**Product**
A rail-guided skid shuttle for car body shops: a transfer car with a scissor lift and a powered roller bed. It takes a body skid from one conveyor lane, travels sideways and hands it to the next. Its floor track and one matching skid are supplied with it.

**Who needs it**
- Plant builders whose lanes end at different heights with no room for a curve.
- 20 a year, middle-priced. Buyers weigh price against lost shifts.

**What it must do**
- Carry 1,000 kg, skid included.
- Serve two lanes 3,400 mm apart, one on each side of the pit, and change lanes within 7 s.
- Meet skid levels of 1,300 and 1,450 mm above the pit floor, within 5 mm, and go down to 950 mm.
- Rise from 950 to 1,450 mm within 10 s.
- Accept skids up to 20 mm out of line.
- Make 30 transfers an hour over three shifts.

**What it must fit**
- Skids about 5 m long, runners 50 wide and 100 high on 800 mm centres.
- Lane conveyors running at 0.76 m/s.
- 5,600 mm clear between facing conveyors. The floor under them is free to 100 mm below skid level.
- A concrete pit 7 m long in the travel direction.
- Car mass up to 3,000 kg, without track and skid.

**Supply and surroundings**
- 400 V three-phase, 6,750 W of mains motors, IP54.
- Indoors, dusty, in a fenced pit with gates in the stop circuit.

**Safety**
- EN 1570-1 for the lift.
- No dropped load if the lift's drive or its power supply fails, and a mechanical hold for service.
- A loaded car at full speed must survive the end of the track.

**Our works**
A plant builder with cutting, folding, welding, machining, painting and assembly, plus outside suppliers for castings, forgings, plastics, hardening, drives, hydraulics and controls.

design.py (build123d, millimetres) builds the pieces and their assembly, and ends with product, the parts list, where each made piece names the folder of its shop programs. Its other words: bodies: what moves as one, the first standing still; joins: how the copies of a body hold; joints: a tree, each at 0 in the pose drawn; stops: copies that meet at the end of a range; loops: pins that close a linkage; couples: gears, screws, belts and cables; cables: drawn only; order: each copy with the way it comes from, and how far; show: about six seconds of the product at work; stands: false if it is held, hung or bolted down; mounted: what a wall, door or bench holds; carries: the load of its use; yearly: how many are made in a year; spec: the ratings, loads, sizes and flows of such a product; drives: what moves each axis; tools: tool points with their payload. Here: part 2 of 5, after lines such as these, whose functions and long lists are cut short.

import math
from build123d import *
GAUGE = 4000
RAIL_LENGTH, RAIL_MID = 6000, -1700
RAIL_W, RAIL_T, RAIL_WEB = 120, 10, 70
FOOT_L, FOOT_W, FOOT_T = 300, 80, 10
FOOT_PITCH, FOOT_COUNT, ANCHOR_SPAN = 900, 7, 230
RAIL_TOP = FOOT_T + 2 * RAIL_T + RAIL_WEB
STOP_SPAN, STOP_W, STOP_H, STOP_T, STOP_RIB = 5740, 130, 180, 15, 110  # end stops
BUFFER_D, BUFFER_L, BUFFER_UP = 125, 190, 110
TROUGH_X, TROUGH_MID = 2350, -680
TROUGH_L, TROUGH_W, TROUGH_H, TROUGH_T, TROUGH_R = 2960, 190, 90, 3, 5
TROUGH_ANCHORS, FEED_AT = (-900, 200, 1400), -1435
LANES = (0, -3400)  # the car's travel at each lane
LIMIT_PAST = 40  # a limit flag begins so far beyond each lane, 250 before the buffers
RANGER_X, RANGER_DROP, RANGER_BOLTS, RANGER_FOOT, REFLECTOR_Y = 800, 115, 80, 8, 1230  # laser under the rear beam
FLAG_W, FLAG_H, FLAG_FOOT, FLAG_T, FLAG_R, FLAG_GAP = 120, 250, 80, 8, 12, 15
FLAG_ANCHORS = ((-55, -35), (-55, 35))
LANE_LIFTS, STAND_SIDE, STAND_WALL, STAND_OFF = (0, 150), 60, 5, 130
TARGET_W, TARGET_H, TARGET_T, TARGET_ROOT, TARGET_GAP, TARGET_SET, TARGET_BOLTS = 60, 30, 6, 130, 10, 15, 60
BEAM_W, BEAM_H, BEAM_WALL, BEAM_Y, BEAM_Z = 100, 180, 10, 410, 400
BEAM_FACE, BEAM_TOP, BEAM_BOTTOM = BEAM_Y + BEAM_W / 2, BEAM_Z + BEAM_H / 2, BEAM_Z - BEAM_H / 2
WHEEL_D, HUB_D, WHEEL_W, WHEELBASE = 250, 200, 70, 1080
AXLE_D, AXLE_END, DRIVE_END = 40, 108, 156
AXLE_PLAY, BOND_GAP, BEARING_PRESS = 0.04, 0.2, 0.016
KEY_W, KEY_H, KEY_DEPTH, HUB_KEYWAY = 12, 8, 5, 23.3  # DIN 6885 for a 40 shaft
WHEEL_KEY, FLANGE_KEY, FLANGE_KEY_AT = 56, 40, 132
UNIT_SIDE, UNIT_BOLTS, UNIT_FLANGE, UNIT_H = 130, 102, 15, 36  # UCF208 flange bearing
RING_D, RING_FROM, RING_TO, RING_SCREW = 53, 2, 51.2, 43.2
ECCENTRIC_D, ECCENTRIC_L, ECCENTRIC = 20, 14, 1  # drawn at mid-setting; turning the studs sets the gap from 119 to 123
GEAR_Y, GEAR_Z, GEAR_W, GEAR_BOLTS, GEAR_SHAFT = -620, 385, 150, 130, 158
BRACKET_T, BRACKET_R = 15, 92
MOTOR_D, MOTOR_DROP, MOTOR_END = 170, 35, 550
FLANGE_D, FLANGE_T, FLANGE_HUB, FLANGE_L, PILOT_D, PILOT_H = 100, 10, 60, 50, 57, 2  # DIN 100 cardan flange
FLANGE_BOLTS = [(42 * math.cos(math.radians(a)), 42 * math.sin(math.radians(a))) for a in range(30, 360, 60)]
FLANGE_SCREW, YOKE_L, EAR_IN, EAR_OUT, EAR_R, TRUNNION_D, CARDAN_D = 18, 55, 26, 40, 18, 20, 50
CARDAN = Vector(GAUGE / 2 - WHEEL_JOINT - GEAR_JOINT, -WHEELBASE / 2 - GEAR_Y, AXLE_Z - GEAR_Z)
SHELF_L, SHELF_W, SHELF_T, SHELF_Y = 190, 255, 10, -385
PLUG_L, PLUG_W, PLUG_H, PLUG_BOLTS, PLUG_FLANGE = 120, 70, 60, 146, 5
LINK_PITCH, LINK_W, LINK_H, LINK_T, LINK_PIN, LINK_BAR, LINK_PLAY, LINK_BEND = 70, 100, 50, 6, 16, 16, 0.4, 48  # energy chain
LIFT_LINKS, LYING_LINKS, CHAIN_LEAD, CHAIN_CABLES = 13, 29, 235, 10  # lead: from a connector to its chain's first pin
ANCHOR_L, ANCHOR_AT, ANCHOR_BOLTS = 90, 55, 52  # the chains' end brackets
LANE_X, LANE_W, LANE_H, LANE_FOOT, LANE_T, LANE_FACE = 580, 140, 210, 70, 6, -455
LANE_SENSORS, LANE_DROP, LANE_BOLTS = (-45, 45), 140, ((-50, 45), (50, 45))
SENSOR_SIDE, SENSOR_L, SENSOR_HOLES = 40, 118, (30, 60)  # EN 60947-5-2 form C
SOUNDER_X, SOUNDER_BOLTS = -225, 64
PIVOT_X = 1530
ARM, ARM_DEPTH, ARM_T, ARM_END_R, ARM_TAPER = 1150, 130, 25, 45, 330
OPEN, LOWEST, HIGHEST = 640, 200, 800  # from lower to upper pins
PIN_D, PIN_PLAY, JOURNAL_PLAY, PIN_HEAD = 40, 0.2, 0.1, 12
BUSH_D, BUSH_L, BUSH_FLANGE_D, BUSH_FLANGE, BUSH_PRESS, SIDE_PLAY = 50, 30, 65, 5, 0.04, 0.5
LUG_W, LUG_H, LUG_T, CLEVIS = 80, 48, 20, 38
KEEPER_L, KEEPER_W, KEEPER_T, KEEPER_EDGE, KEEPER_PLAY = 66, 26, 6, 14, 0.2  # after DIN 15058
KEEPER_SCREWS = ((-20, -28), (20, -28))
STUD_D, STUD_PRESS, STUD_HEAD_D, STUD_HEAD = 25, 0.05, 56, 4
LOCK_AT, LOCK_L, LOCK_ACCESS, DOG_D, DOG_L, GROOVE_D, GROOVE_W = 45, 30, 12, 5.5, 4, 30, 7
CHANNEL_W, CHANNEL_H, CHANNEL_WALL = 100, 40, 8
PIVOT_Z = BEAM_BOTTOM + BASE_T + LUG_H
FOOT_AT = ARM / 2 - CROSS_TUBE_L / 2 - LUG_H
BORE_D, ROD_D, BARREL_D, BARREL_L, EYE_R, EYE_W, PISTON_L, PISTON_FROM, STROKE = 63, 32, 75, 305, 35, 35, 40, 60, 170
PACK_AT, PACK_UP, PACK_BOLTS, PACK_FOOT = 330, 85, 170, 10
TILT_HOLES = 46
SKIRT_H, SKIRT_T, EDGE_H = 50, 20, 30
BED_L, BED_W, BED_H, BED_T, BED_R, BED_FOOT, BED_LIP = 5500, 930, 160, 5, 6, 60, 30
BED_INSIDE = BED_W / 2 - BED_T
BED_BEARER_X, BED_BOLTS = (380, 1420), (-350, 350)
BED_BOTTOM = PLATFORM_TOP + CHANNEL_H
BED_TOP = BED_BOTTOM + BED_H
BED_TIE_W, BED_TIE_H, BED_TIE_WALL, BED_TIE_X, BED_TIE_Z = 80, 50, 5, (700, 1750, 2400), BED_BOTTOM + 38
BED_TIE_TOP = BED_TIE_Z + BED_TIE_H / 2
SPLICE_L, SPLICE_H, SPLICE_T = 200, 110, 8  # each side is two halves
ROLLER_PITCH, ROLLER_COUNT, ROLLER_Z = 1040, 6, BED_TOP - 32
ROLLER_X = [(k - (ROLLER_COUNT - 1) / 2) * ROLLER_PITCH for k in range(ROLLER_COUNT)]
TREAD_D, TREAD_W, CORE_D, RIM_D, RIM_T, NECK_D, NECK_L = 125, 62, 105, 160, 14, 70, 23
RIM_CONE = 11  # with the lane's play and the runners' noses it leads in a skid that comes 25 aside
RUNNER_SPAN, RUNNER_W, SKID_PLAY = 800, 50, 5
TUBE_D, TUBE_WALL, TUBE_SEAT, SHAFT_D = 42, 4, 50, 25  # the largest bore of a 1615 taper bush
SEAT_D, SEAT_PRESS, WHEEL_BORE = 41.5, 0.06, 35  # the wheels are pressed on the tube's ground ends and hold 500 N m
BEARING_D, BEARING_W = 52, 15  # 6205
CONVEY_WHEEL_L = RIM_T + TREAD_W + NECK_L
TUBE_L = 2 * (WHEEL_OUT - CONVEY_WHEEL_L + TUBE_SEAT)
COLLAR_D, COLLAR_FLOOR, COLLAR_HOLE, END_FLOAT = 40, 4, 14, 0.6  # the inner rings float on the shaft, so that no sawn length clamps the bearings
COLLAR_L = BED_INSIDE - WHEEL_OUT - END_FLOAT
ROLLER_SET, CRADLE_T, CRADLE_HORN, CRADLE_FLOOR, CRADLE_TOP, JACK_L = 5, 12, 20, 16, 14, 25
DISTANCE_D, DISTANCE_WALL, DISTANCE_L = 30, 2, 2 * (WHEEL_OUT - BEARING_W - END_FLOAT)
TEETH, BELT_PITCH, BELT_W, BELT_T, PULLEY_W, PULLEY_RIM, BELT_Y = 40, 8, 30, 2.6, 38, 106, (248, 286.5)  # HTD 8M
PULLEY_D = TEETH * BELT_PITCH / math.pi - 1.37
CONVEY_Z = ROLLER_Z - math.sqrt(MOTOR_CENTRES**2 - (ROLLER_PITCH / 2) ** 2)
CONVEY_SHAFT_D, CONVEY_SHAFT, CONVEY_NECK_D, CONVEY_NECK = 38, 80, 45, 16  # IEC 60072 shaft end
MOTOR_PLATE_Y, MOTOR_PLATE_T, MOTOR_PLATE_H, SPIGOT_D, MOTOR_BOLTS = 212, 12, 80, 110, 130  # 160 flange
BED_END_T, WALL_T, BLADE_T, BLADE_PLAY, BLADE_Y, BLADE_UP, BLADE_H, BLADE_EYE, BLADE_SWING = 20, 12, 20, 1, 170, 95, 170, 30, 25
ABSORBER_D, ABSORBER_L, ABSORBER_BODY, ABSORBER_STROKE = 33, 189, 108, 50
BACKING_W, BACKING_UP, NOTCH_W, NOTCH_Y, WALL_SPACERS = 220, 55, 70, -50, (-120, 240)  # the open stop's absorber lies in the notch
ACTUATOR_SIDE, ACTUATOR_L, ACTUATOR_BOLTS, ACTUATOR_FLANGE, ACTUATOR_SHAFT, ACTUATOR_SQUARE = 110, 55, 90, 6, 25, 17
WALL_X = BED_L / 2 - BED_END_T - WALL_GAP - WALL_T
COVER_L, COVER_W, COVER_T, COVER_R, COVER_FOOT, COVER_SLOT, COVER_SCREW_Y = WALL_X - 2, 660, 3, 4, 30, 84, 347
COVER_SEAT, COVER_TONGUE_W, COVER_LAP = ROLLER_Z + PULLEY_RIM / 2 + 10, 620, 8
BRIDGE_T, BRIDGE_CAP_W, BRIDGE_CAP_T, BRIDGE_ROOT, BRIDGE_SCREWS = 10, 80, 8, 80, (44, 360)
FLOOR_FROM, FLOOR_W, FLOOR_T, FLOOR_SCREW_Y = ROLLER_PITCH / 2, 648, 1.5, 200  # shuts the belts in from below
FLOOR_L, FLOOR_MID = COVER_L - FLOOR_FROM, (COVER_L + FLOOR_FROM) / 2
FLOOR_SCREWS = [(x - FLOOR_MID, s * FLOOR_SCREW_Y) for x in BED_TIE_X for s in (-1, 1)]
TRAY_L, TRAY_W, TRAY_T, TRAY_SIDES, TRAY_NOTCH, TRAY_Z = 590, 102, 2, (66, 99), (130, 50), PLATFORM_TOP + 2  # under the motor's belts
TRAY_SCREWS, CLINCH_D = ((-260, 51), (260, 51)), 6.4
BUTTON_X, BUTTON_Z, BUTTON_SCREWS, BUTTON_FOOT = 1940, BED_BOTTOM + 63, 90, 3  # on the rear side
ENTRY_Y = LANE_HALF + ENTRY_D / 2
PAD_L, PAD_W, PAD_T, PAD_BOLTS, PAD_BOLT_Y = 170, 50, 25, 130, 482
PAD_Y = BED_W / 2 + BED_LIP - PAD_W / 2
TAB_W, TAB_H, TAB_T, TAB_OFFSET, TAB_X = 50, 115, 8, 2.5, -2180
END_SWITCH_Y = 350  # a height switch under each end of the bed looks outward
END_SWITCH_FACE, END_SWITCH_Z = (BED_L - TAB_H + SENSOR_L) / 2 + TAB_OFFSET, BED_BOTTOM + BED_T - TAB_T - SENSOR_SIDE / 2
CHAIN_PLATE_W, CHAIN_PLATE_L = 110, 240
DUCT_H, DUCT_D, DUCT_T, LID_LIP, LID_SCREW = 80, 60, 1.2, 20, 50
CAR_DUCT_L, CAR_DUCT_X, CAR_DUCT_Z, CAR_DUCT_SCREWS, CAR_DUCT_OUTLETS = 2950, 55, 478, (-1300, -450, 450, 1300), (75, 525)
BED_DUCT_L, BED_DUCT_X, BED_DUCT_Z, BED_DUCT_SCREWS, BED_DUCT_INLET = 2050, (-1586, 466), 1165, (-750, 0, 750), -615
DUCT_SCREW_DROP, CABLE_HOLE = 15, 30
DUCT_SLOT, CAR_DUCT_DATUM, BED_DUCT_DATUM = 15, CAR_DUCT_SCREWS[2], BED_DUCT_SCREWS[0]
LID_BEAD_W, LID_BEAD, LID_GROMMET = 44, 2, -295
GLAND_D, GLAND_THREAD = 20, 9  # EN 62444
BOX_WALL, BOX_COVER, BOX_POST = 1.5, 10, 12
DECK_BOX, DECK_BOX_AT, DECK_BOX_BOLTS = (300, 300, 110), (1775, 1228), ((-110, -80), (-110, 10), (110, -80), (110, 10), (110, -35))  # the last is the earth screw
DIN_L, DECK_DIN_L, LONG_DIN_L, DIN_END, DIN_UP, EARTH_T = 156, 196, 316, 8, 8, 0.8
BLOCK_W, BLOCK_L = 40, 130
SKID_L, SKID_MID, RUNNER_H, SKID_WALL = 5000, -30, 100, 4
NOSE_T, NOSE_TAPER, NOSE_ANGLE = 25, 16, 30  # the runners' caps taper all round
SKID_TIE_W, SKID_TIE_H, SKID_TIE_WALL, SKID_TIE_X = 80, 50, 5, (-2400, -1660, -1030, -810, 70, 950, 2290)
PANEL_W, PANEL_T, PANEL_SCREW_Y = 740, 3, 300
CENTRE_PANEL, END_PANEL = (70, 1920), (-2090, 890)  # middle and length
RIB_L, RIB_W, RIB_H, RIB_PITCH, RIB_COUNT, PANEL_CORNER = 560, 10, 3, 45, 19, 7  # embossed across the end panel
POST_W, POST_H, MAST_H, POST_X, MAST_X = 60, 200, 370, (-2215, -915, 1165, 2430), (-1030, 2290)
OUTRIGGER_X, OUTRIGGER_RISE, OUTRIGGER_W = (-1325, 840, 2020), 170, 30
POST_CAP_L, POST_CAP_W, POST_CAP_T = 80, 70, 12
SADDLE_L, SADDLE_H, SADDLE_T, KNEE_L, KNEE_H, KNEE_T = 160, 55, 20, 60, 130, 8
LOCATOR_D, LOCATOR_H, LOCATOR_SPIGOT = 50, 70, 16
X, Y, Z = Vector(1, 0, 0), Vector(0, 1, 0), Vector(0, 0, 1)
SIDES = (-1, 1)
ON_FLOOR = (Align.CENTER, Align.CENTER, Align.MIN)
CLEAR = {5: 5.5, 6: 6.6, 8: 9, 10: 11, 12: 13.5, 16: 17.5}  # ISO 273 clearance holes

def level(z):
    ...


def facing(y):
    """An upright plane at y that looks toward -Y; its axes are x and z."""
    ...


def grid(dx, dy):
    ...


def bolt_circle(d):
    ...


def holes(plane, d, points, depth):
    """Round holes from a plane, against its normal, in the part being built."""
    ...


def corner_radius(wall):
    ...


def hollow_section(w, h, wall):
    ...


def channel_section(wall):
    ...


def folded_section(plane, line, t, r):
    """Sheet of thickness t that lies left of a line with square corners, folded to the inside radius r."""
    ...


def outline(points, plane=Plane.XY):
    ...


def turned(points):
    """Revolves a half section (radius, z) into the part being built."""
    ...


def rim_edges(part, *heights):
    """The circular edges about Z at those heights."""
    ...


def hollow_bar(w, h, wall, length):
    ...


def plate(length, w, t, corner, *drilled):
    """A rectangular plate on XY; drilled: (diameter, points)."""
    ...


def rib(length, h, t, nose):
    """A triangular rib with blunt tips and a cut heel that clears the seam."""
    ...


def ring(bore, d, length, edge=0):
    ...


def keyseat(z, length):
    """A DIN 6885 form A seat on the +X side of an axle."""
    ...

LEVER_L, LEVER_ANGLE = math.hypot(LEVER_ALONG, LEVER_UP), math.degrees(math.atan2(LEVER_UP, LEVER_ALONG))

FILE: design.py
def make_chain_plate():
    y = SHELF_Y + CHAIN_LEAD - ANCHOR_AT - (BED_FOOT - BED_W / 2 + CHAIN_PLATE_L / 2)
    return plate(CHAIN_PLATE_W, CHAIN_PLATE_L, SHELF_T, 0, (8, [(s * ANCHOR_BOLTS / 2, y) for s in SIDES]))


def make_bed_tie():
    with BuildPart() as tie:
        extrude(hollow_section(BED_TIE_W, BED_TIE_H, BED_TIE_WALL), amount=BED_INSIDE, both=True)
        holes(level(BED_TIE_H / 2), 5, [(s * y, 0) for s in SIDES for y in (COVER_SCREW_Y, FLOOR_SCREW_Y)], BED_TIE_WALL)
    return tie.part


def make_bridge_web():
    """From splice plate to splice plate, under the runners and over the gearmotor; its origin lies at the rollers' height."""
    end, root, top = BED_INSIDE - SPLICE_T, BED_BOTTOM + (BED_H + SPLICE_H) / 2 - ROLLER_Z, COVER_SEAT - BRIDGE_CAP_T - ROLLER_Z
    edge, shoulder = COVER_TONGUE_W / 2, BED_TOP - ROLLER_Z
    half = [(edge + 50, 0), (end, root - BRIDGE_ROOT), (end, shoulder), (edge + 50, shoulder), (edge, top)]
    with BuildPart() as web:
        extrude(outline(half + [(-x, y) for x, y in half[::-1]]), amount=BRIDGE_T)
    return web.part


def make_bridge_cap():
    with BuildPart() as cap:
        Box(COVER_TONGUE_W, BRIDGE_CAP_W, BRIDGE_CAP_T, align=ON_FLOOR)
        holes(level(BRIDGE_CAP_T), 5, grid(*BRIDGE_SCREWS[::-1]), BRIDGE_CAP_T)
    return cap.part


def make_bed_bearer():
    with BuildPart() as bearer:
        extrude(channel_section(CHANNEL_WALL), amount=BED_INSIDE, both=True)
        holes(level(CHANNEL_WALL), CLEAR[12], [(y, 0) for y in BED_BOLTS], CHANNEL_WALL)
    return bearer.part


def make_motor_plate():
    with BuildPart() as mount:
        with BuildSketch():
            with Locations((0, BED_BOTTOM - CONVEY_Z)):
                Rectangle(2 * BED_BEARER_X[0] + CHANNEL_W, MOTOR_PLATE_H, align=(Align.CENTER, Align.MIN))
            Circle(MOTOR_BOLTS / 2 + 20)
        extrude(amount=MOTOR_PLATE_T)
        holes(level(MOTOR_PLATE_T), SPIGOT_D + 0.4, [(0, 0)], MOTOR_PLATE_T)
        holes(level(MOTOR_PLATE_T), CLEAR[8], bolt_circle(MOTOR_BOLTS), MOTOR_PLATE_T)
        holes(level(MOTOR_PLATE_T), CLEAR[5], [(x, TRAY_Z + z - CONVEY_Z) for x, z in TRAY_SCREWS], MOTOR_PLATE_T)
    return mount.part


def make_box_block():
    mid = sum(z for _, z in DECK_BOX_BOLTS[:2]) / 2
    with BuildPart() as block:
        Box(BLOCK_L, BLOCK_W, BED_LIP, align=ON_FLOOR)
        holes(level(BED_LIP), 8, [(z - mid, 0) for x, z in DECK_BOX_BOLTS if x > 0], BED_LIP)
    return block.part


def make_sensor_tab():
    return plate(TAB_W, TAB_H, TAB_T, 0, (5, [(x, TAB_OFFSET + y) for x, y in grid(*SENSOR_HOLES)]))


def make_entry_pad():
    return plate(PAD_L, PAD_W, PAD_T, 5, (16, [(0, ENTRY_Y - PAD_Y)]), (CLEAR[8], [(s * PAD_BOLTS / 2, PAD_BOLT_Y - PAD_Y) for s in SIDES]))


def make_roller_tube():
    outside, seat, shoulder = TUBE_D / 2, (SEAT_D + SEAT_PRESS) / 2, TUBE_L / 2 - TUBE_SEAT - 2
    half = [(outside, shoulder), (seat, shoulder), (seat, TUBE_L / 2), (outside - TUBE_WALL, TUBE_L / 2)]
    with BuildPart() as tube:
        turned(half + [(r, -z) for r, z in half[::-1]])
    return tube.part


def make_roller_shaft():
    with BuildPart() as shaft:
        Cylinder(SHAFT_D / 2, 2 * (BED_INSIDE - COLLAR_FLOOR))
        for s in SIDES:
            holes(Plane((0, 0, s * (BED_INSIDE - COLLAR_FLOOR)), z_dir=(0, 0, s)), 12, [(0, 0)], 30)
    return shaft.part


def make_distance_tube():
    return ring(DISTANCE_D - 2 * DISTANCE_WALL, DISTANCE_D, DISTANCE_L)


def make_shaft_collar():
    """A cup on the shaft's end, clamped to the web with its whole floor; its nose keeps the bearing's inner ring."""
    bore, floor = (SHAFT_D + 0.2) / 2, COLLAR_L - COLLAR_FLOOR
    with BuildPart() as collar:
        turned([(bore, 0), (16, 0), (16, 2), (COLLAR_D / 2, 2), (COLLAR_D / 2, COLLAR_L), (COLLAR_HOLE / 2, COLLAR_L), (COLLAR_HOLE / 2, floor), (bore, floor)])
        chamfer([e for e in rim_edges(collar, COLLAR_L) if e.radius > bore], 1.5)
        chamfer(rim_edges(collar, 0), 0.5)
    return collar.part


def make_roller_cradle():
    """Its origin lies on the roller's axis."""
    seat, mouth = -COLLAR_D / 2, COLLAR_D / 2 + ROLLER_SET + 1
    half = [(mouth + CRADLE_HORN, seat - CRADLE_FLOOR), (mouth + CRADLE_HORN, CRADLE_TOP), (mouth + 5, CRADLE_TOP), (mouth, CRADLE_TOP - 5), (mouth, seat)]
    with BuildPart() as cradle:
        extrude(outline(half + [(-x, y) for x, y in half[::-1]]), amount=CRADLE_T)
        holes(Plane.YZ.offset(mouth + CRADLE_HORN), 8, [(0, CRADLE_T / 2)], 2 * (mouth + CRADLE_HORN))
    return cradle.part


def conveyor_wheel(d):
    """Its outer face lies at z = 0: coned rim, tread, and the neck that takes the tube."""
    end, bore, seat = -CONVEY_WHEEL_L, SEAT_D / 2, (BEARING_D - BEARING_PRESS) / 2
    outside = [(RIM_D / 2, 0), (RIM_D / 2, RIM_CONE - RIM_T), (TREAD_D / 2 + 1.5, -RIM_T), (d / 2, -RIM_T), (d / 2, end + NECK_L), (NECK_D / 2, end + NECK_L), (NECK_D / 2, end)]
    inside = [(bore, end), (bore, end + TUBE_SEAT), (WHEEL_BORE / 2, end + TUBE_SEAT), (WHEEL_BORE / 2, -BEARING_W - 2), (23, -BEARING_W - 2), (23, -BEARING_W), (seat, -BEARING_W), (seat, 0)]
    with BuildPart() as wheel:
        turned(outside + inside)
        chamfer(rim_edges(wheel, 0, end) + [e for e in rim_edges(wheel, end + NECK_L) if e.radius > NECK_D / 2 + 1], 1)
    return wheel.part


def make_roller_wheel():
    return conveyor_wheel(CORE_D)


def make_steel_wheel():
    return conveyor_wheel(TREAD_D)


COVER_SCREWS = [(x, s * COVER_SCREW_Y) for x in BED_TIE_X for s in SIDES]
SEAM_SCREWS, COVER_H = grid(*BRIDGE_SCREWS)[2:], COVER_SEAT - BED_TIE_TOP


def make_bed_cover():
    """A hat section from the bed's middle outward; its legs are slotted for the rollers, and its top runs on past them at both ends."""
    half, start, end, top = COVER_W / 2, BRIDGE_T / 2 + 3, WALL_X + COVER_LAP, COVER_H + COVER_T
    section = [(-half - COVER_FOOT, 0), (COVER_T - half, 0), (COVER_T - half, COVER_H), (half - COVER_T, COVER_H), (half - COVER_T, 0), (half + COVER_FOOT, 0)]
    with BuildPart() as cover:
        extrude(folded_section(Plane.YZ.offset(start), section, COVER_T, COVER_R), amount=COVER_L - start, dir=X)
        block(end - 1, COVER_TONGUE_W, 0, COVER_H, top, at=((end + 1) / 2, 0))
        block(2 * (ABSORBER_L - BLADE_T), NOTCH_W, 10, COVER_H, top, at=(end, NOTCH_Y), mode=Mode.SUBTRACT)
        with BuildSketch(Plane.XZ):
            with Locations(*[(x, 0) for x in ROLLER_X if x > 0]):
                RectangleRounded(COVER_SLOT, 2 * (ROLLER_Z + TUBE_D / 2 + 6 - BED_TIE_TOP), 10)
        extrude(amount=COVER_W, both=True, mode=Mode.SUBTRACT)
        holes(level(COVER_T), CLEAR[5], COVER_SCREWS, COVER_T)
        holes(level(top), CLEAR[5], SEAM_SCREWS, COVER_T)
    return cover.part


def make_bed_floor():
    """Notched at its outer end for the skid stop's motor."""
    with BuildPart() as floor:
        with BuildSketch():
            RectangleRounded(FLOOR_L, FLOOR_W, 8)
            with Locations((FLOOR_L / 2, BLADE_Y)):
                RectangleRounded(2 * ACTUATOR_L, ACTUATOR_SIDE + 4, 3, mode=Mode.SUBTRACT)
        extrude(amount=FLOOR_T)
        holes(level(FLOOR_T), CLEAR[5], FLOOR_SCREWS, FLOOR_T)
    return floor.part


def make_belt_tray():
    """Its low side lies on the motor plate, and is notched for the shaft and the flange's bolts."""
    low, high = TRAY_SIDES
    with BuildPart() as tray:
        extrude(folded_section(Plane.YZ, [(0, low), (0, 0), (TRAY_W, 0), (TRAY_W, high)], TRAY_T, COVER_R), amount=TRAY_L / 2, both=True)
        block(TRAY_NOTCH[0], 2 * TRAY_NOTCH[1], 6, -TRAY_T, 0, facing(0), (0, low), Mode.SUBTRACT)
        holes(facing(0), CLINCH_D, TRAY_SCREWS, TRAY_T)
    return tray.part


# ================================================================ cable ducts
def duct(length, screws, datum, outlets=(), inlets=()):
    """Its back lies at y = 0 and it opens toward -Y."""
    half = DUCT_H / 2
    with BuildPart() as trunk:
        extrude(folded_section(Plane.YZ, [(-DUCT_D, -half), (0, -half), (0, half), (-DUCT_D, half)], DUCT_T, DUCT_T), amount=length / 2, both=True)
        holes(facing(-DUCT_T), CLEAR[5], [(datum, -DUCT_SCREW_DROP)], DUCT_T)
        with BuildSketch(facing(-DUCT_T)):
            with Locations(*[(x, -DUCT_SCREW_DROP) for x in screws if x != datum]):
                SlotOverall(DUCT_SLOT, CLEAR[5])
        extrude(amount=-DUCT_T, mode=Mode.SUBTRACT)
        holes(level(half), 3.2, [(x, -LID_SCREW) for x in screws], DUCT_T)
        for x in outlets:
            holes(level(DUCT_T - half), CABLE_HOLE, [(x, -DUCT_D / 2)], DUCT_T)
        for x in inlets:
            holes(facing(-DUCT_T), CABLE_HOLE, [(x, 0)], DUCT_T)
    return trunk.part


def duct_lid(length, screws, grommets=()):
    """A shallow bead runs along its face."""
    face, top, bottom = -DUCT_D - 2 * DUCT_T, DUCT_H / 2 + DUCT_T, -DUCT_H / 2 - DUCT_T - 0.4
    rim, floor = LID_BEAD_W / 2, LID_BEAD_W / 2 - LID_BEAD
    with BuildPart() as lid:
        extrude(folded_section(Plane.YZ, [(face + LID_LIP, top), (face, top), (face, bottom), (face + LID_LIP, bottom)], DUCT_T, DUCT_T), amount=length / 2, both=True)
        for y, mode in ((face + DUCT_T, Mode.ADD), (face, Mode.SUBTRACT)):
            extrude(outline([(y, -rim), (y + LID_BEAD, -floor), (y + LID_BEAD, floor), (y, rim)], Plane.YZ), amount=length / 2, both=True, mode=mode)
        holes(level(top), 4.5, [(x, -LID_SCREW) for x in screws], DUCT_T)
        for x in grommets:
            holes(facing(face + LID_BEAD), CABLE_HOLE, [(x, 0)], DUCT_T)
    return lid.part


def make_carriage_duct():
    return duct(CAR_DUCT_L, CAR_DUCT_SCREWS, CAR_DUCT_DATUM, outlets=CAR_DUCT_OUTLETS)


def make_carriage_duct_lid():
    return duct_lid(CAR_DUCT_L, CAR_DUCT_SCREWS, [LID_GROMMET])


def make_bed_duct():
    return duct(BED_DUCT_L, BED_DUCT_SCREWS, BED_DUCT_DATUM, inlets=[BED_DUCT_INLET])


def make_bed_duct_lid():
    return duct_lid(BED_DUCT_L, BED_DUCT_SCREWS)


# ================================================================ skid
def make_skid_runner():
    return hollow_bar(RUNNER_W, RUNNER_H, SKID_WALL, SKID_L)


def make_runner_cap():
    """A nose, flush with the runner."""
    with BuildPart() as cap:
        Box(RUNNER_W, RUNNER_H, NOSE_T - NOSE_TAPER, align=ON_FLOOR)
        extrude(cap.faces().sort_by(Axis.Z)[-1], amount=NOSE_TAPER, taper=NOSE_ANGLE)
        with BuildSketch():
            RectangleRounded(RUNNER_W, RUNNER_H, corner_radius(SKID_WALL))
        extrude(amount=NOSE_T, mode=Mode.INTERSECT)
    return cap.part


def make_skid_tie():
    with BuildPart() as tie:
        extrude(hollow_section(SKID_TIE_W, SKID_TIE_H, SKID_TIE_WALL), amount=(RUNNER_SPAN - RUNNER_W) / 2, both=True)
        holes(level(SKID_TIE_H / 2), 5, [(s * PANEL_SCREW_Y, 0) for s in SIDES], SKID_TIE_WALL)
    return tie.part


def panel_screws(mid, length):
    return [(x - mid, s * PANEL_SCREW_Y) for x in SKID_TIE_X if abs(x - mid) < length / 2 for s in SIDES]


def make_centre_panel():
    return plate(CENTRE_PANEL[1], PANEL_W, PANEL_T, 8, (CLEAR[5], panel_screws(*CENTRE_PANEL)))


def make_end_panel():
    with BuildPart() as panel:
        with BuildSketch() as face:
            Rectangle(END_PANEL[1], PANEL_W)
            chamfer(face.vertices(), PANEL_CORNER)
        extrude(amount=PANEL_T)
        for z, mode in ((PANEL_T, Mode.ADD), (0, Mode.SUBTRACT)):
            with BuildSketch(level(z)):
                with GridLocations(RIB_PITCH, 0, RIB_COUNT, 1):
                    SlotOverall(RIB_L + 2 * RIB_H, RIB_W + 2 * RIB_H, rotation=90)
            extrude(amount=RIB_H, taper=45, mode=mode)
        holes(level(PANEL_T), CLEAR[5], panel_screws(*END_PANEL), PANEL_T)
    return panel.part


def make_skid_post():
    return hollow_bar(RUNNER_W, POST_W, SKID_WALL, POST_H)


def make_skid_mast():
    return hollow_bar(RUNNER_W, POST_W, SKID_WALL, MAST_H)


OUTRIGGER_L = OUTRIGGER_RISE * math.sqrt(2)


def make_outrigger():
    """Both ends are mitred at 45 degrees, parallel."""
    half, w = OUTRIGGER_L / 2, OUTRIGGER_W / 2
    with BuildPart() as strut:
        extrude(hollow_section(OUTRIGGER_W, POST_W, SKID_WALL), amount=OUTRIGGER_L, both=True)
        extrude(outline([(-half - w, -w), (half - w, -w), (half + w, w), (w - half, w)]), amount=POST_W, both=True, mode=Mode.INTERSECT)
    return strut.part


def make_post_cap():
    return plate(POST_CAP_W, POST_CAP_L, POST_CAP_T, 6, (LOCATOR_SPIGOT, [(0, 0)]))


def make_post_knee():
    return rib(KNEE_L, KNEE_H, KNEE_T, 10)


def make_saddle():
    foot, half = POST_CAP_W / 2 - 5, SADDLE_L / 2
    right = [(foot, 0), (half, SADDLE_H - 25), (half, SADDLE_H), (half - 20, SADDLE_H), (half - 35, SADDLE_H - 18)]
    with BuildPart() as saddle:
        extrude(outline(right + [(-x, y) for x, y in right[::-1]]), amount=SADDLE_T)
    return saddle.part


def make_locator():
    spigot = (LOCATOR_SPIGOT + STUD_PRESS) / 2
    with BuildPart() as pin:
        turned([(0, -POST_CAP_T), (spigot, -POST_CAP_T), (spigot, 0), (LOCATOR_D / 2, 0), (LOCATOR_D / 2, 30), (15, 30), (15, LOCATOR_H - 20), (6, LOCATOR_H), (0, LOCATOR_H)])
        chamfer(rim_edges(pin, -POST_CAP_T), 1)
    return pin.part

# ================================================================ bought parts
HEX_HEADS = {8: (13, 5.3), 10: (16, 6.4), 12: (18, 7.5), 14: (21, 8.8), 16: (24, 10)}  # across flats, height
THIN_NUT_H = 6


def hexagon(flats, z, h, mode=Mode.ADD):
    with BuildSketch(level(z)) as face:
        RegularPolygon(flats / 2, 6, major_radius=False)
    extrude(face.sketch, amount=h, mode=mode)


def boss(d, z0, z1, plane=Plane.XY, at=(0, 0), mode=Mode.ADD):
    with BuildSketch(plane.offset(z0)) as face:
        with Locations(at):
            Circle(d / 2)
    extrude(face.sketch, amount=z1 - z0, mode=mode)


def block(w, h, corner, z0, z1, plane=Plane.XY, at=(0, 0), mode=Mode.ADD):
    with BuildSketch(plane.offset(z0)) as face:
        with Locations(at):
            RectangleRounded(w, h, corner) if corner else Rectangle(w, h)
    extrude(face.sketch, amount=z1 - z0, mode=mode)


def make_bolt(d, length):
    with BuildPart() as bolt:
        hexagon(HEX_HEADS[d][0], 0, HEX_HEADS[d][1])
        boss(d, -length, 0)
    return bolt.part


def make_cap_screw(d, length):
    head, key = {5: (8.5, 4), 6: (10, 5), 8: (13, 6)}[d]
    with BuildPart() as screw:
        boss(head, 0, d)
        boss(d, -length, 0)
        hexagon(key, d / 2, d, Mode.SUBTRACT)
    return screw.part


def make_button_screw(d, length):
    head, h, key = {4.2: (8, 3.4, 2), 5: (9.5, 2.75, 3)}[d]
    with BuildPart() as screw:
        turned([(0, -length), (d / 2, -length), (d / 2, 0), (head / 2, 0), (head / 2, h / 4), (0.38 * head, 0.7 * h), (head / 4, h), (0, h)])
        hexagon(key, h / 3, h, Mode.SUBTRACT)
    return screw.part


def make_set_screw(d, length):
    with BuildPart() as screw:
        boss(d, -length, 0)
        hexagon(d / 2, -length / 2, length, Mode.SUBTRACT)
    return screw.part


def make_dog_screw():
    with BuildPart() as screw:
        boss(8, DOG_L - LOCK_L, 0)
        boss(DOG_D, -LOCK_L, 0)
        hexagon(4, -5, 5, Mode.SUBTRACT)
    return screw.part


def make_lock_nut():
    with BuildPart() as nut:
        hexagon(HEX_HEADS[8][0], 0, 6.8)
        boss(12.2, 6.8, 9.2)
        Hole(4)
    return nut.part


def make_clinch_nut():
    with BuildPart() as nut:
        turned([(2.5, -0.9), (CLINCH_D / 2, -0.9), (CLINCH_D / 2, 0), (4.35, 0), (4.35, 2), (2.5, 2)])
    return nut.part


def make_anchor(d, grip):
    """A wedge anchor with its nut and washer."""
    with BuildPart() as anchor:
        boss(d, -grip, 2.5 * d)
        boss(1.9 * d, 0, 3)
        hexagon(HEX_HEADS[d][0], 3, 0.9 * d)
    return anchor.part


def make_key(length):
    with BuildPart() as key:
        with BuildSketch(Plane.YZ.offset(AXLE_D / 2 - KEY_DEPTH)):
            SlotOverall(length, KEY_W, rotation=90)
        extrude(amount=KEY_H)
    return key.part


def make_bush():
    seat = (BUSH_D + BUSH_PRESS) / 2
    with BuildPart() as bush:
        turned([(PIN_D / 2, -BUSH_L), (seat, -BUSH_L), (seat, 0), (BUSH_FLANGE_D / 2, 0), (BUSH_FLANGE_D / 2, BUSH_FLANGE), (PIN_D / 2, BUSH_FLANGE)])
        chamfer(rim_edges(bush, -BUSH_L, BUSH_FLANGE), 0.6)
    return bush.part


def make_buffer():
    with BuildPart() as buffer:
        turned([(0, -STOP_T), (6, -STOP_T), (6, 0), (BUFFER_D / 2, 0), (BUFFER_D / 2, BUFFER_L - 25), (BUFFER_D / 2 - 15, BUFFER_L), (0, BUFFER_L)])
    return buffer.part


def make_wheel_tyre():
    with BuildPart() as tyre:
        Cylinder(WHEEL_D / 2, WHEEL_W)
        fillet(tyre.edges().filter_by(GeomType.CIRCLE), 4)
        Hole((HUB_D + BOND_GAP) / 2)
    return tyre.part


def make_bearing_housing():
    with BuildPart() as housing:
        block(UNIT_SIDE, UNIT_SIDE, 14, 0, UNIT_FLANGE)
        turned([(0, UNIT_FLANGE), (50, UNIT_FLANGE), (47, UNIT_H), (40, UNIT_H), (40, UNIT_H - 4), (0, UNIT_H - 4)])
        Hole(RING_D / 2 + 0.1)
        holes(level(UNIT_FLANGE), 16, grid(UNIT_BOLTS, UNIT_BOLTS), UNIT_FLANGE)
    return housing.part


def make_bearing_insert():
    with BuildPart() as insert:
        boss(RING_D, RING_FROM, RING_TO)
        Hole(AXLE_D / 2)
        holes(facing(-RING_D / 2), 8, [(0, RING_SCREW)], RING_D / 2)
    return insert.part


def roller_stud(h, stand, thread, eccentric=0):
    """The stud of a track roller: its thread points to -Z, and the roller runs from stand to stand + h."""
    with BuildPart() as stud:
        turned([(0, -thread), (8, -thread), (8, 0), (14, 0), (14, stand), (10, stand), (10, stand + h - 3), (14, stand + h - 3), (14, stand + h), (0, stand + h)])
        hexagon(8, stand + h - 6, 6, Mode.SUBTRACT)
        if eccentric:
            boss(ECCENTRIC_D, -ECCENTRIC_L, 0, at=(eccentric, 0))
    return stud.part


def roller_ring(d, h, stand):
    low, high = stand + 0.1, stand + h
    with BuildPart() as tread:
        turned([(10.05, low), (d / 2, low), (d / 2, high), (14.1, high), (14.1, high - 3.1), (10.05, high - 3.1)])
        chamfer(tread.edges().filter_by(GeomType.CIRCLE).group_by(SortBy.RADIUS)[-1], d / 30)
    return tread.part


def motor_body(plane, at, d, start, end):
    """A finned stator and its fan cowl, along a plane's normal."""
    cowl = start + 0.6 * (end - start)
    with BuildSketch(plane.offset(start)) as stator:
        with Locations(at):
            Circle(d / 2 - 12)
            with PolarLocations(d / 2 - 9, 20):
                Rectangle(16, 5)
    extrude(stator.sketch, amount=cowl - start)
    with Locations(plane.offset(cowl)):
        with Locations(at):
            Cylinder(d / 2, end - cowl - 20, align=ON_FLOOR)
        with Locations((*at, end - cowl - 20)):
            Cone(d / 2, d / 2 - 15, 20, align=ON_FLOOR)
    with BuildSketch(plane.offset(end)) as grille:
        with Locations(at):
            with GridLocations(d / 7, d / 7, 4, 4):
                Rectangle(d / 9, d / 9)
    extrude(grille.sketch, amount=-8, mode=Mode.SUBTRACT)


def make_travel_gearmotor():
    """Helical-bevel gearbox on the X axis; the motor points to -Y and carries its inverter."""
    with BuildPart() as unit:
        with BuildSketch(Plane.YZ):
            Circle(BRACKET_R - 4)
            with Locations((-30, -90)):
                Circle(72)
            with Locations((-60, -MOTOR_DROP)):
                RectangleRounded(110, MOTOR_D, 20)
        extrude(amount=GEAR_W / 2, both=True)
        boss(90, GEAR_W / 2, GEAR_W / 2 + 10, Plane.YZ)
        boss(MOTOR_D - 10, 110, 150, Plane.XZ, (0, -MOTOR_DROP))
        motor_body(Plane.XZ, (0, -MOTOR_DROP), MOTOR_D, 150, MOTOR_END)
        block(130, 170, 14, 30, 95, at=(0, -245))
        boss(AXLE_D + 0.2, -GEAR_W, GEAR_W, Plane.YZ, mode=Mode.SUBTRACT)
        holes(Plane.YZ.offset(24 - GEAR_W / 2), 12, bolt_circle(GEAR_BOLTS), 24)
    return unit.part


GEAR_KEY_AT = GEAR_SHAFT - DRIVE_END + FLANGE_KEY_AT


def make_travel_output():
    with BuildPart() as shaft:
        Cylinder((AXLE_D - AXLE_PLAY) / 2, 2 * GEAR_SHAFT)
        for s in SIDES:
            keyseat(s * GEAR_KEY_AT, FLANGE_KEY)
    return shaft.part


def fork(z, way, root):
    """Two ears with their pin along X at height z, reaching root toward way."""
    for x in (-EAR_OUT, EAR_IN):
        with BuildSketch(Plane.YZ.offset(x)) as ear:
            with Locations((0, z)):
                Circle(EAR_R)
            with Locations((0, z + way * root / 2)):
                Rectangle(2 * EAR_R, root)
            with Locations((0, z)):
                Circle(TRUNNION_D / 2 + 0.03, mode=Mode.SUBTRACT)
        extrude(ear.sketch, amount=EAR_OUT - EAR_IN)


def make_cardan_yoke():
    with BuildPart() as yoke:
        boss(FLANGE_D, 0, 12)
        fork(YOKE_L, -1, YOKE_L - 10)
        holes(level(12), 8, FLANGE_BOLTS, 12)
        boss(PILOT_D, 0, PILOT_H + 0.5, mode=Mode.SUBTRACT)
    return yoke.part


def make_cardan_cross():
    with BuildPart() as cross:
        Box(30, 30, 24)
        for plane in (Plane.YZ, Plane.XZ):
            boss(TRUNNION_D, -EAR_OUT, EAR_OUT, plane)
            boss(TRUNNION_D + 3, 0.1 - EAR_IN, EAR_IN - 0.1, plane)
    return cross.part


def make_cardan_tube():
    length = CARDAN.length
    with BuildPart() as tube:
        boss(CARDAN_D, 50, length - 50)
        boss(CARDAN_D + 10, 50, 200)
        for z, way in ((0, 1), (length, -1)):
            fork(z, way, 45)
            block(2 * EAR_OUT, CARDAN_D + 10, 11, z + way * 45 - 8, z + way * 45 + 8)
        boss(CARDAN_D - 8, 210, length - 70, mode=Mode.SUBTRACT)
    return tube.part


def cylinder_length(opening):
    """From pin to pin, at that height between the lower and the upper pivots."""
    angle = 2 * math.asin(opening / ARM) + math.radians(LEVER_ANGLE)
    return math.sqrt(FOOT_AT**2 + LEVER_L**2 - 2 * FOOT_AT * LEVER_L * math.cos(angle))


def eye(way):
    with BuildSketch(Plane.YZ) as face:
        Circle(EYE_R)
        with Locations((0, way * 25)):
            Rectangle(ROD_D, 50)
        Circle(PIN_D / 2, mode=Mode.SUBTRACT)
    extrude(face.sketch, amount=EYE_W / 2, both=True)


def make_cylinder_barrel():
    with BuildPart() as barrel:
        eye(1)
        boss(BARREL_D, 46, BARREL_L)
        block(34, 40, 4, BARREL_D / 2 - 5, BARREL_D / 2 + 22, Plane.YZ, (0, 80))  # hose-burst valve
        boss(BORE_D, PISTON_FROM, PISTON_FROM + PISTON_L + STROKE, mode=Mode.SUBTRACT)
        boss(ROD_D + 0.1, PISTON_FROM, BARREL_L, mode=Mode.SUBTRACT)
    return barrel.part


def make_cylinder_rod():
    """The piston ends the stroke at the top; at the bottom the rest blocks meet first."""
    piston = PISTON_FROM + STROKE - cylinder_length(HIGHEST)
    with BuildPart() as rod:
        eye(-1)
        boss(ROD_D, piston, -46)
        boss(BORE_D - 0.1, piston, piston + PISTON_L)
    return rod.part


def make_power_pack():
    """Valve block on its foot, the motor toward -Y and the tank toward +Y."""
    with BuildPart() as pack:
        block(PACK_BOLTS + 30, 60, 6, 0, PACK_FOOT)
        block(130, 60, 4, PACK_FOOT, PACK_UP + 65)
        motor_body(Plane.XZ, (0, PACK_UP), 150, 30, 220)
        block(60, 80, 6, -100, -55, Plane.YZ, (-90, 65))
        block(150, 150, 35, -200, -30, Plane.XZ, (0, PACK_UP))
        boss(30, PACK_UP + 70, PACK_UP + 90, at=(0, 150))
        for x in (-35, 0, 35):
            boss(28, PACK_UP + 65, PACK_UP + 95, at=(x, 0))  # valve coils
        holes(level(PACK_FOOT), CLEAR[10], [(s * PACK_BOLTS / 2, 0) for s in SIDES], PACK_FOOT)
    return pack.part


def make_tilt_sensor():
    with BuildPart() as sensor:
        block(TILT_HOLES + 14, 40, 4, 0, 5)
        block(TILT_HOLES - 14, 40, 4, 5, 24)
        holes(level(5), CLEAR[5], [(s * TILT_HOLES / 2, 0) for s in SIDES], 5)
    return sensor.part


def safety_edge(length):
    with BuildPart() as edge:
        with BuildSketch(Plane.YZ) as section:
            Rectangle(SKIRT_T, EDGE_H, align=(Align.CENTER, Align.MAX))
            fillet(section.vertices().group_by(Axis.Y)[0], 8)
        extrude(amount=length / 2, both=True)
    return edge.part


def make_conveyor_gearmotor():
    """Its flange lies at z = 0; gearbox and motor point to -Z."""
    back = Plane((0, 0, 0), x_dir=X, z_dir=-Z)
    with BuildPart() as unit:
        boss(SPIGOT_D, 0, 3.5)
        boss(MOTOR_BOLTS + 30, -12, 0)
        boss(100, -30, -12)
        block(135, 140, 35, -160, -30)
        motor_body(back, (0, 0), 148, 160, 490)
        block(90, 100, 8, -115, -55, Plane.YZ, (0, -250))
        boss(CONVEY_NECK_D + 0.2, -60, 4, mode=Mode.SUBTRACT)
        holes(level(0), 8, bolt_circle(MOTOR_BOLTS), 12)
    return unit.part


def make_conveyor_output():
    with BuildPart() as shaft:
        boss(CONVEY_NECK_D, -59.9, CONVEY_NECK)
        boss(CONVEY_SHAFT_D, CONVEY_NECK, CONVEY_NECK + CONVEY_SHAFT)
    return shaft.part


def pulley(bore):
    with BuildPart() as wheel:
        with BuildSketch():
            Circle(PULLEY_D / 2)
            with PolarLocations(PULLEY_D / 2 - 0.8, TEETH):
                Circle(2.6, mode=Mode.SUBTRACT)
        extrude(amount=PULLEY_W / 2 - 2, both=True)
        for z in (-PULLEY_W / 2, PULLEY_W / 2 - 2):
            boss(PULLEY_RIM, z, z + 2)
        Hole(bore / 2)
    return wheel.part


def belt(centres):
    with BuildPart() as loop:
        with BuildSketch():
            SlotCenterToCenter(centres, PULLEY_D + 2 * BELT_T)
            SlotCenterToCenter(centres, PULLEY_D, mode=Mode.SUBTRACT)
        extrude(amount=BELT_W / 2, both=True)
    return loop.part


def make_proximity_switch():
    """Its back lies at z = 0, its head points to +Y and its cable leaves toward -Y."""
    with BuildPart() as switch:
        block(SENSOR_SIDE, SENSOR_L, 3, 0, SENSOR_SIDE)
        boss(16, SENSOR_L / 2, SENSOR_L / 2 + 15, Plane.XZ, (0, SENSOR_SIDE / 2))
        holes(level(SENSOR_SIDE), CLEAR[5], grid(*SENSOR_HOLES), SENSOR_SIDE)
    return switch.part


def make_height_sensor():
    """Its back lies at z = 0, its lens looks toward +Y and its plug stands on its face."""
    with BuildPart() as sensor:
        block(SENSOR_SIDE, SENSOR_L - 10, 3, 0, SENSOR_SIDE)
        boss(26, -SENSOR_L / 2, 0, Plane.XZ, (0, SENSOR_SIDE / 2))
        boss(14, SENSOR_SIDE, SENSOR_SIDE + 15)
        holes(level(SENSOR_SIDE), CLEAR[5], grid(*SENSOR_HOLES), SENSOR_SIDE)
    return sensor.part


def make_shock_absorber():
    """Its threaded body starts at z = 0; rod and button point to +Z."""
    with BuildPart() as absorber:
        boss(ABSORBER_D, 0, ABSORBER_BODY)
        chamfer(rim_edges(absorber, 0, ABSORBER_BODY), 1)
        boss(10, ABSORBER_BODY, ABSORBER_L)
        boss(25, ABSORBER_BODY + ABSORBER_STROKE, ABSORBER_L)
        chamfer(rim_edges(absorber, ABSORBER_L), 2)
    return absorber.part


def make_thin_nut(d, flats, h):
    with BuildPart() as nut:
        hexagon(flats, 0, h)
        Hole(d / 2)
    return nut.part


def make_distance_sensor():
    """It hangs from z = 0 and looks toward +Y."""
    with BuildPart() as sensor:
        block(RANGER_BOLTS + 20, 60, 6, -RANGER_FOOT, 0)
        block(55, 80, 6, -RANGER_DROP - 25, -RANGER_FOOT)
        boss(36, -46, -40, Plane.XZ, (0, -RANGER_DROP))
        holes(level(0), CLEAR[6], [(s * RANGER_BOLTS / 2, 0) for s in SIDES], RANGER_FOOT)
    return sensor.part


def make_stop_motor():
    """Its flange lies at z = 0; the worm gear and its motor point to -Z."""
    with BuildPart() as unit:
        block(ACTUATOR_SIDE, ACTUATOR_SIDE, 8, -ACTUATOR_FLANGE, 0)
        block(70, ACTUATOR_SIDE, 12, -ACTUATOR_L, -ACTUATOR_FLANGE)
        boss(ACTUATOR_SHAFT + 0.2, -30, 0, mode=Mode.SUBTRACT)
        holes(level(0), CLEAR[6], grid(ACTUATOR_BOLTS, ACTUATOR_BOLTS), ACTUATOR_FLANGE)
    return unit.part


def make_stop_output():
    with BuildPart() as shaft:
        boss(ACTUATOR_SHAFT, -29.9, WALL_T + BLADE_PLAY)
        block(ACTUATOR_SQUARE, ACTUATOR_SQUARE, 2, WALL_T + BLADE_PLAY, WALL_T + BLADE_PLAY + BLADE_T)
    return shaft.part


LINK_OUTER = LINK_W / 2 - LINK_T  # the inner faces of a link's outer and inner side plates
LINK_INNER = LINK_OUTER - LINK_PLAY - LINK_T


def both_sides(sketch, z0, z1, mode=Mode.ADD):
    for s in SIDES:
        extrude(Pos(0, 0, s * z0) * sketch, amount=z1 - z0, dir=s * Z, mode=mode)


def link_cheeks(places, reach):
    """Side plates that are round about their pins and reach so far along X."""
    with BuildSketch() as cheeks:
        with Locations(*[(x, 0) for x in places]):
            Circle(LINK_H / 2)
        with Locations(*[(x + reach / 2, 0) for x in places]):
            Rectangle(abs(reach), LINK_H)
    return cheeks.sketch


def link_pins(places, d):
    with BuildSketch() as pins:
        with Locations(*[(x, 0) for x in places]):
            Circle(d / 2)
    return pins.sketch


def make_chain(count):
    """Links along X with their pins along Z; it begins with bores and ends with pins."""
    pins, reach = [k * LINK_PITCH for k in range(count + 1)], (LINK_PITCH - LINK_BAR) / 2
    with BuildPart() as chain:
        with BuildSketch():
            with Locations(*[(x + LINK_PITCH / 2, 0) for x in pins[:-1]]):
                Rectangle(LINK_BAR, LINK_H)
        extrude(amount=LINK_W / 2, both=True)
        Box(2 * pins[-1], LINK_H - 2 * LINK_T, 2 * LINK_INNER, mode=Mode.SUBTRACT)
        both_sides(link_cheeks(pins[:-1], reach), LINK_OUTER, LINK_W / 2)
        both_sides(link_cheeks(pins[1:], -reach), LINK_INNER, LINK_INNER + LINK_T)
        both_sides(link_pins(pins[1:], LINK_PIN), LINK_INNER, LINK_W / 2)
        both_sides(link_pins(pins[:1], LINK_PIN + LINK_PLAY), LINK_OUTER, LINK_W / 2, Mode.SUBTRACT)
    return chain.part


def make_chain_bracket(side):
    """The end link toward that side of X: -1 has pins, 1 has bores. Its foot looks to -Y; the cables are tied to its comb."""
    foot = facing(PLUG_FLANGE - LINK_H / 2)
    with BuildPart() as bracket:
        block(ANCHOR_L - LINK_H / 2 - 5, LINK_W, 0, 0, PLUG_FLANGE, foot, (side * (ANCHOR_L + LINK_H / 2 + 5) / 2, 0))
        for k in (-1, 0, 1):
            block(10, 6, 0, -30, 0, foot, (side * (ANCHOR_L - 5), 2 * k * CHAIN_CABLES))
        if side < 0:
            both_sides(link_cheeks([0], -ANCHOR_L), LINK_INNER, LINK_INNER + LINK_T)
            both_sides(link_pins([0], LINK_PIN), LINK_INNER, LINK_W / 2)
        else:
            both_sides(link_cheeks([0], ANCHOR_L), LINK_OUTER, LINK_W / 2)
            both_sides(link_pins([0], LINK_PIN + LINK_PLAY), LINK_OUTER, LINK_W / 2, Mode.SUBTRACT)
        holes(facing(-LINK_H / 2), CLEAR[8], [(side * ANCHOR_AT, s * ANCHOR_BOLTS / 2) for s in SIDES], PLUG_FLANGE)
    return bracket.part


def make_earth_lug():
    with BuildPart() as lug:
        boss(15, 0, EARTH_T)
        block(16, 5, 0, 0, EARTH_T, at=(10, 0))
        block(8, 5, 0, EARTH_T, 5, at=(14, 0))
        Hole(4.2)
    return lug.part


def make_plug():
    """A heavy-duty connector in its surface housing."""
    with BuildPart() as plug:
        block(PLUG_BOLTS + 24, 50, 6, 0, PLUG_FLANGE)
        block(PLUG_L, PLUG_W, 8, 0, PLUG_H)
        for s in SIDES:
            block(6, 40, 2, 25, 45, at=(s * (PLUG_L / 2 + 2), 0))  # latches
        holes(level(PLUG_FLANGE), CLEAR[8], [(s * PLUG_BOLTS / 2, 0) for s in SIDES], PLUG_FLANGE)
    return plug.part


def make_sounder():
    with BuildPart() as sounder:
        turned([(0, 0), (42, 0), (42, 8), (26, 8), (26, 45), (16, 62), (0, 65)])
        holes(level(8), CLEAR[6], [(s * SOUNDER_BOLTS / 2, 0) for s in SIDES], 8)
    return sounder.part


def make_stop_button():
    with BuildPart() as button:
        block(BUTTON_SCREWS + 20, 70, 6, 0, BUTTON_FOOT)
        block(70, 70, 6, 0, 65)
        turned([(0, 65), (12, 65), (12, 85), (22, 85), (20, 98), (0, 102)])
        holes(level(BUTTON_FOOT), CLEAR[5], [(s * BUTTON_SCREWS / 2, 0) for s in SIDES], BUTTON_FOOT)
    return button.part


def cover_screws(size):
    return grid(size[0] - BOX_POST - BOX_WALL, size[1] - BOX_POST - BOX_WALL)


def rail_screws(rails, length):
    return [(s * (length / 2 - DIN_END), y) for y in rails for s in SIDES]


def enclosure(size, bolts, posts, glands):
    """Its back lies at z = 0."""
    w, h, depth = size
    with BuildPart() as box:
        block(w, h, 4, 0, depth)
        block(w - 2 * BOX_WALL, h - 2 * BOX_WALL, 2.5, BOX_WALL, depth, mode=Mode.SUBTRACT)
        for spot in cover_screws(size):
            block(BOX_POST, BOX_POST, 3, depth - 15, depth, at=spot)
        for spot in posts:
            boss(12, BOX_WALL, DIN_UP, at=spot)
        holes(level(depth), 5, cover_screws(size), 15)
        holes(level(DIN_UP), 5, posts, DIN_UP)
        holes(level(BOX_WALL), CLEAR[8], bolts, BOX_WALL)
        for side, y, z in glands:
            holes(Plane.YZ.offset(side * (w - BOX_WALL) / 2 + BOX_WALL / 2), GLAND_D + 0.4, [(y, z)], BOX_WALL)
    return box.part


def enclosure_cover(size):
    w, h, _ = size
    with BuildPart() as cover:
        block(w, h, 4, 0, BOX_COVER)
        fillet(cover.edges().group_by(Axis.Z)[-1], 2)
        block(w - 4 * BOX_POST, h - 4 * BOX_POST, 4, 0, BOX_COVER - BOX_WALL, mode=Mode.SUBTRACT)
        holes(level(BOX_COVER), CLEAR[5], cover_screws(size), BOX_COVER)
    return cover.part


def make_gland():
    with BuildPart() as gland:
        hexagon(24, 0, 5)
        turned([(0, -GLAND_THREAD), (GLAND_D / 2, -GLAND_THREAD), (GLAND_D / 2, 8), (12, 8), (12, 20), (9, 25), (0, 25)])
        Hole(7)
    return gland.part


def make_grommet(panel):
    bore, neck, lip = CABLE_HOLE / 2 - 2.5, CABLE_HOLE / 2, CABLE_HOLE / 2 + 1.2
    with BuildPart() as grommet:
        turned([(bore, 2), (neck + 3, 2), (neck + 3, 0), (neck, 0), (neck, -panel), (lip, -panel), (neck - 1, -panel - 3), (bore, -panel - 3)])
    return grommet.part


def make_module_rail(length):
    with BuildPart() as rail:
        half = [(13.5, 0), (13.5, 6.5), (17.5, 6.5), (17.5, 7.5), (12.5, 7.5), (12.5, 1)]
        extrude(outline(half + [(-y, z) for y, z in half[::-1]], Plane.YZ), amount=length / 2, both=True)
        holes(level(1), CLEAR[5], rail_screws([0], length), 1)
    return rail.part


def rail_module(w, h, depth):
    """Its foot clips round the rail's flanges; the terminals are steps at both ends."""
    with BuildPart() as module:
        block(w, h, 0, 4, 0.6 * depth)
        block(w, 0.6 * h, 0, 4, depth)
        block(w, 35, 0, 6.5, 7.5, mode=Mode.SUBTRACT)
        block(w, 33, 0, 4, 6.5, mode=Mode.SUBTRACT)
    return module.part


# ================================================================ where each copy stands, and how it gets there
PLACES, JOINS, JOINTS, LOOPS, COUPLES, STOPS, DRIVES = {}, [], [], [], [], [], []
BODIES = {"track": []}


def frame(origin, z=Z, x=None):
    return Location(Plane(origin, x_dir=x, z_dir=z))


def upright(origin, z):
    """A frame whose own Y points up."""
    return frame(origin, z, Z.cross(z))


def way(place, v):
    """A direction of a frame, seen from outside it."""
    return (place * Pos(v)).position - place.position


def xyz(v):
    return [round(c, 6) for c in v]


def named(piece):
    return [f"{piece}-{k + 1}" for k in range(len(PLACES[piece]))]


class Stage:
    """A sub-assembly: it places copies in its own frame, and notes their body, joins and way in."""

    def __init__(self, name, body, place=Location()):
        self.name, self.body, self.place, self.steps = name, body, place, []

    def add(self, piece, place, body=None, **joins):
        PLACES.setdefault(piece, []).append(self.place * place)
        name = named(piece)[-1]
        BODIES.setdefault(body or self.body, []).append(name)
        JOINS.extend([name, other, kind] for kind, others in joins.items() for other in others)
        return name

    def step(self, names, *moves):
        """The moves lead from the copies' place outward."""
        moves = [way(self.place, move) for move in moves]
        if len(moves) == 1:
            self.steps.append({"put": names, "from": xyz(moves[0].normalized()), "travel": round(moves[0].length)})
        else:
            self.steps.append({"put": names, "path": [xyz(move) for move in moves]} if moves else {"put": names})

    def put(self, piece, place, *moves, body=None, **joins):
        name = self.add(piece, place, body, **joins)
        self.step([name], *moves)
        return name

    def screw(self, piece, place, points=((0, 0),), z=0, body=None, then=()):
        """Fasteners at those points of a frame, driven from its +Z; then: their further way out."""
        names = [self.add(piece, place * Pos(x, y, z), body) for x, y in points]
        self.step(names, way(place, Z) * (int(piece.rpartition("x")[2]) + 8 if "x" in piece[-4:] else 50), *then)
        return names

    def take(self, other, *moves):
        self.steps.append({"group": other.name, "steps": other.steps})
        self.step(["@" + other.name], *moves)

    def part(self, name, body=None, place=Location()):
        return Stage(f"{self.name} {name}", body or self.body, self.place * place)

    def joint(self, name, on, moves, place, kind="hinge", **words):
        """A joint along a frame's Z."""
        place = self.place * place
        JOINTS.append({"name": name, "type": kind, "on": on, "moves": moves, "at": xyz(place.position), "axis": xyz(way(place, Z)), **words})

    def loop(self, first, second, place, **words):
        place = self.place * place
        LOOPS.append({"between": [first, second], "at": xyz(place.position), "axis": xyz(way(place, Z)), **words})


SIDE_NAME, END_NAME = {-1: "left", 1: "right"}, {-1: "front", 1: "rear"}
ALONG_Y = Rot(0, 0, 90)
HEADS, BUFFERS, GUARDS, TYRES = {}, {}, {}, {}
FEED_PLUG = Vector(TROUGH_X, TROUGH_MID + FEED_AT, TROUGH_T)
FEED_END = frame(FEED_PLUG + (0, CHAIN_LEAD, LINK_H / 2), X, Y)
RANGER = Pos(RANGER_X, BEAM_Y, BEAM_BOTTOM)


def screw_bracket(stage, screw, place, side, body=None):
    spots = [(side * ANCHOR_AT, s * ANCHOR_BOLTS / 2) for s in SIDES]
    stage.screw(screw, place * Rot(-90, 0, 0), spots, PLUG_FLANGE - LINK_H / 2, body, [way(place, Y) * 50, 250 * X])


def lay_track(site):
    for sx in SIDES:
        rail = Stage(f"{SIDE_NAME[sx]} rail", "track", Pos(sx * GAUGE / 2, RAIL_MID, 0))
        foot = rail.put("Rail flange", Pos(0, 0, FOOT_T) * ALONG_Y)
        web = rail.put("Rail web", Pos(0, 0, FOOT_T + RAIL_T) * ALONG_Y, 100 * Z, weld=[foot])
        head = HEADS[sx] = rail.put("Rail flange", Pos(0, 0, RAIL_TOP - RAIL_T) * ALONG_Y, 100 * Z, weld=[web])
        feet = [(k - (FOOT_COUNT - 1) / 2) * FOOT_PITCH for k in range(FOOT_COUNT)]
        rail.step([rail.add("Rail foot", Pos(0, y, 0), weld=[foot]) for y in feet], -50 * Z)
        for sy in SIDES:
            back = sy * (STOP_SPAN / 2 + STOP_T)
            stop = rail.put("Stop plate", upright((0, back, RAIL_TOP + STOP_H / 2), -sy * Y), 100 * Z, weld=[head])
            rail.put("Stop rib", upright((-sy * RAIL_T / 2, back, RAIL_TOP), sy * X), 250 * Z, weld=[head, stop])
        for sy in SIDES:
            BUFFERS[sx, sy] = rail.put("Buffer", upright((0, sy * STOP_SPAN / 2, RAIL_TOP + BUFFER_UP), -sy * Y), -40 * sy * Y)
        site.take(rail, 400 * Z)
        site.screw("Rail anchor", rail.place, [(s * ANCHOR_SPAN / 2, y) for y in feet for s in SIDES], FOOT_T)
    trough = Pos(TROUGH_X, TROUGH_MID, 0) * ALONG_Y
    site.put("Cable trough", trough, 200 * Z)
    site.screw("Floor anchor", trough, [(x, -PLUG_BOLTS / 2) for x in TROUGH_ANCHORS], TROUGH_T)
    feed = Pos(FEED_PLUG)
    site.put("Connector", feed, 200 * Z)
    site.screw("Long floor anchor", feed, [(s * PLUG_BOLTS / 2, 0) for s in SIDES], PLUG_FLANGE)
    site.step([site.add("Chain bracket with pins", FEED_END), site.add("Floor chain", FEED_END)], 200 * Z)
    screw_bracket(site, "Long floor anchor", FEED_END, -1)
    limits = [lane + s * (LIMIT_PAST + FLAG_W / 2) for s, lane in zip((1, -1), LANES)]
    flags = [Pos(LANE_X + x + s * (SENSOR_SIDE / 2 + FLAG_GAP), LANE_FACE - SENSOR_SIDE / 2 + travel, 0) * Rot(0, 0, 90 + s * 90)
             for s, x, places in zip(SIDES, LANE_SENSORS, (LANES, limits)) for travel in places]
    for flag in (*flags, Pos(RANGER_X, REFLECTOR_Y, 0) * Rot(0, 0, -90)):  # the last carries the laser's reflector
        stand = site.put("Floor flag", flag, 300 * Z)
        site.screw("Long floor anchor", flag, FLAG_ANCHORS, FLAG_T)
    site.put("Reflector", upright((RANGER_X, REFLECTOR_Y, BEAM_BOTTOM - RANGER_DROP), -Y), -50 * Y, glue=[stand])
    for sx, piece, travel, lift in zip(SIDES, ("Low flag post", "High flag post"), LANES, LANE_LIFTS):
        up = END_SWITCH_Z + lift
        stand = Stage(f"{SIDE_NAME[sx]} flag stand", "track", frame((sx * (END_SWITCH_FACE + TARGET_GAP), END_SWITCH_Y + travel, up), Z, sx * X))
        foot = stand.put("Rail foot", Pos(STAND_OFF, 0, -up))
        post = stand.put(piece, frame((STAND_OFF, 0, 0), -Y, Z), 100 * Z, weld=[foot])
        stand.put("Stand cap", Pos(STAND_OFF, 0, TARGET_ROOT / 2), 50 * Z, weld=[post])
        site.take(stand, 400 * Z)
        site.screw("Rail anchor", stand.place, [(STAND_OFF + s * ANCHOR_SPAN / 2, 0) for s in SIDES], FOOT_T - up)
        site.put("Height flag", stand.place, 150 * Z)
        site.screw("Cap screw M8x16", stand.place * upright((STAND_OFF, -STAND_SIDE / 2, 0), -Y), [(0, s * TARGET_BOLTS / 2) for s in SIDES], TARGET_T)


def weld_lugs(stage, fork_at, root, piece="Lug", t=LUG_T, gap=CLEVIS):
    """Two lugs about a frame whose Z is the pin and whose Y points away from their root."""
    for z in (gap / 2, -gap / 2 - t):
        stage.put(piece, fork_at * Pos(0, 0, z), way(fork_at, Y) * 120, weld=[root])


def fit_pin(stage, face, body, *then):
    """A pin with its keeper, on a frame that lies in the keeper's face."""
    out = way(face, Z)
    stage.put("Pivot pin", face, 85 * out, *then, body=body)
    stage.put("Pin keeper", face, way(face, Y) * -7, 30 * out, *then, body=body)
    stage.screw("Bolt M8x20", face, KEEPER_SCREWS, KEEPER_T, body, then)


def keeper_face(fork_at):
    return fork_at * Pos(0, 0, CLEVIS / 2 + LUG_T)


def table_place(sx):
    """Its origin is the fixed lower pivot, and its X points to the carriage's middle."""
    return Pos(sx * PIVOT_X, 0, PIVOT_Z) * Rot(0, 0, 90 + sx * 90)
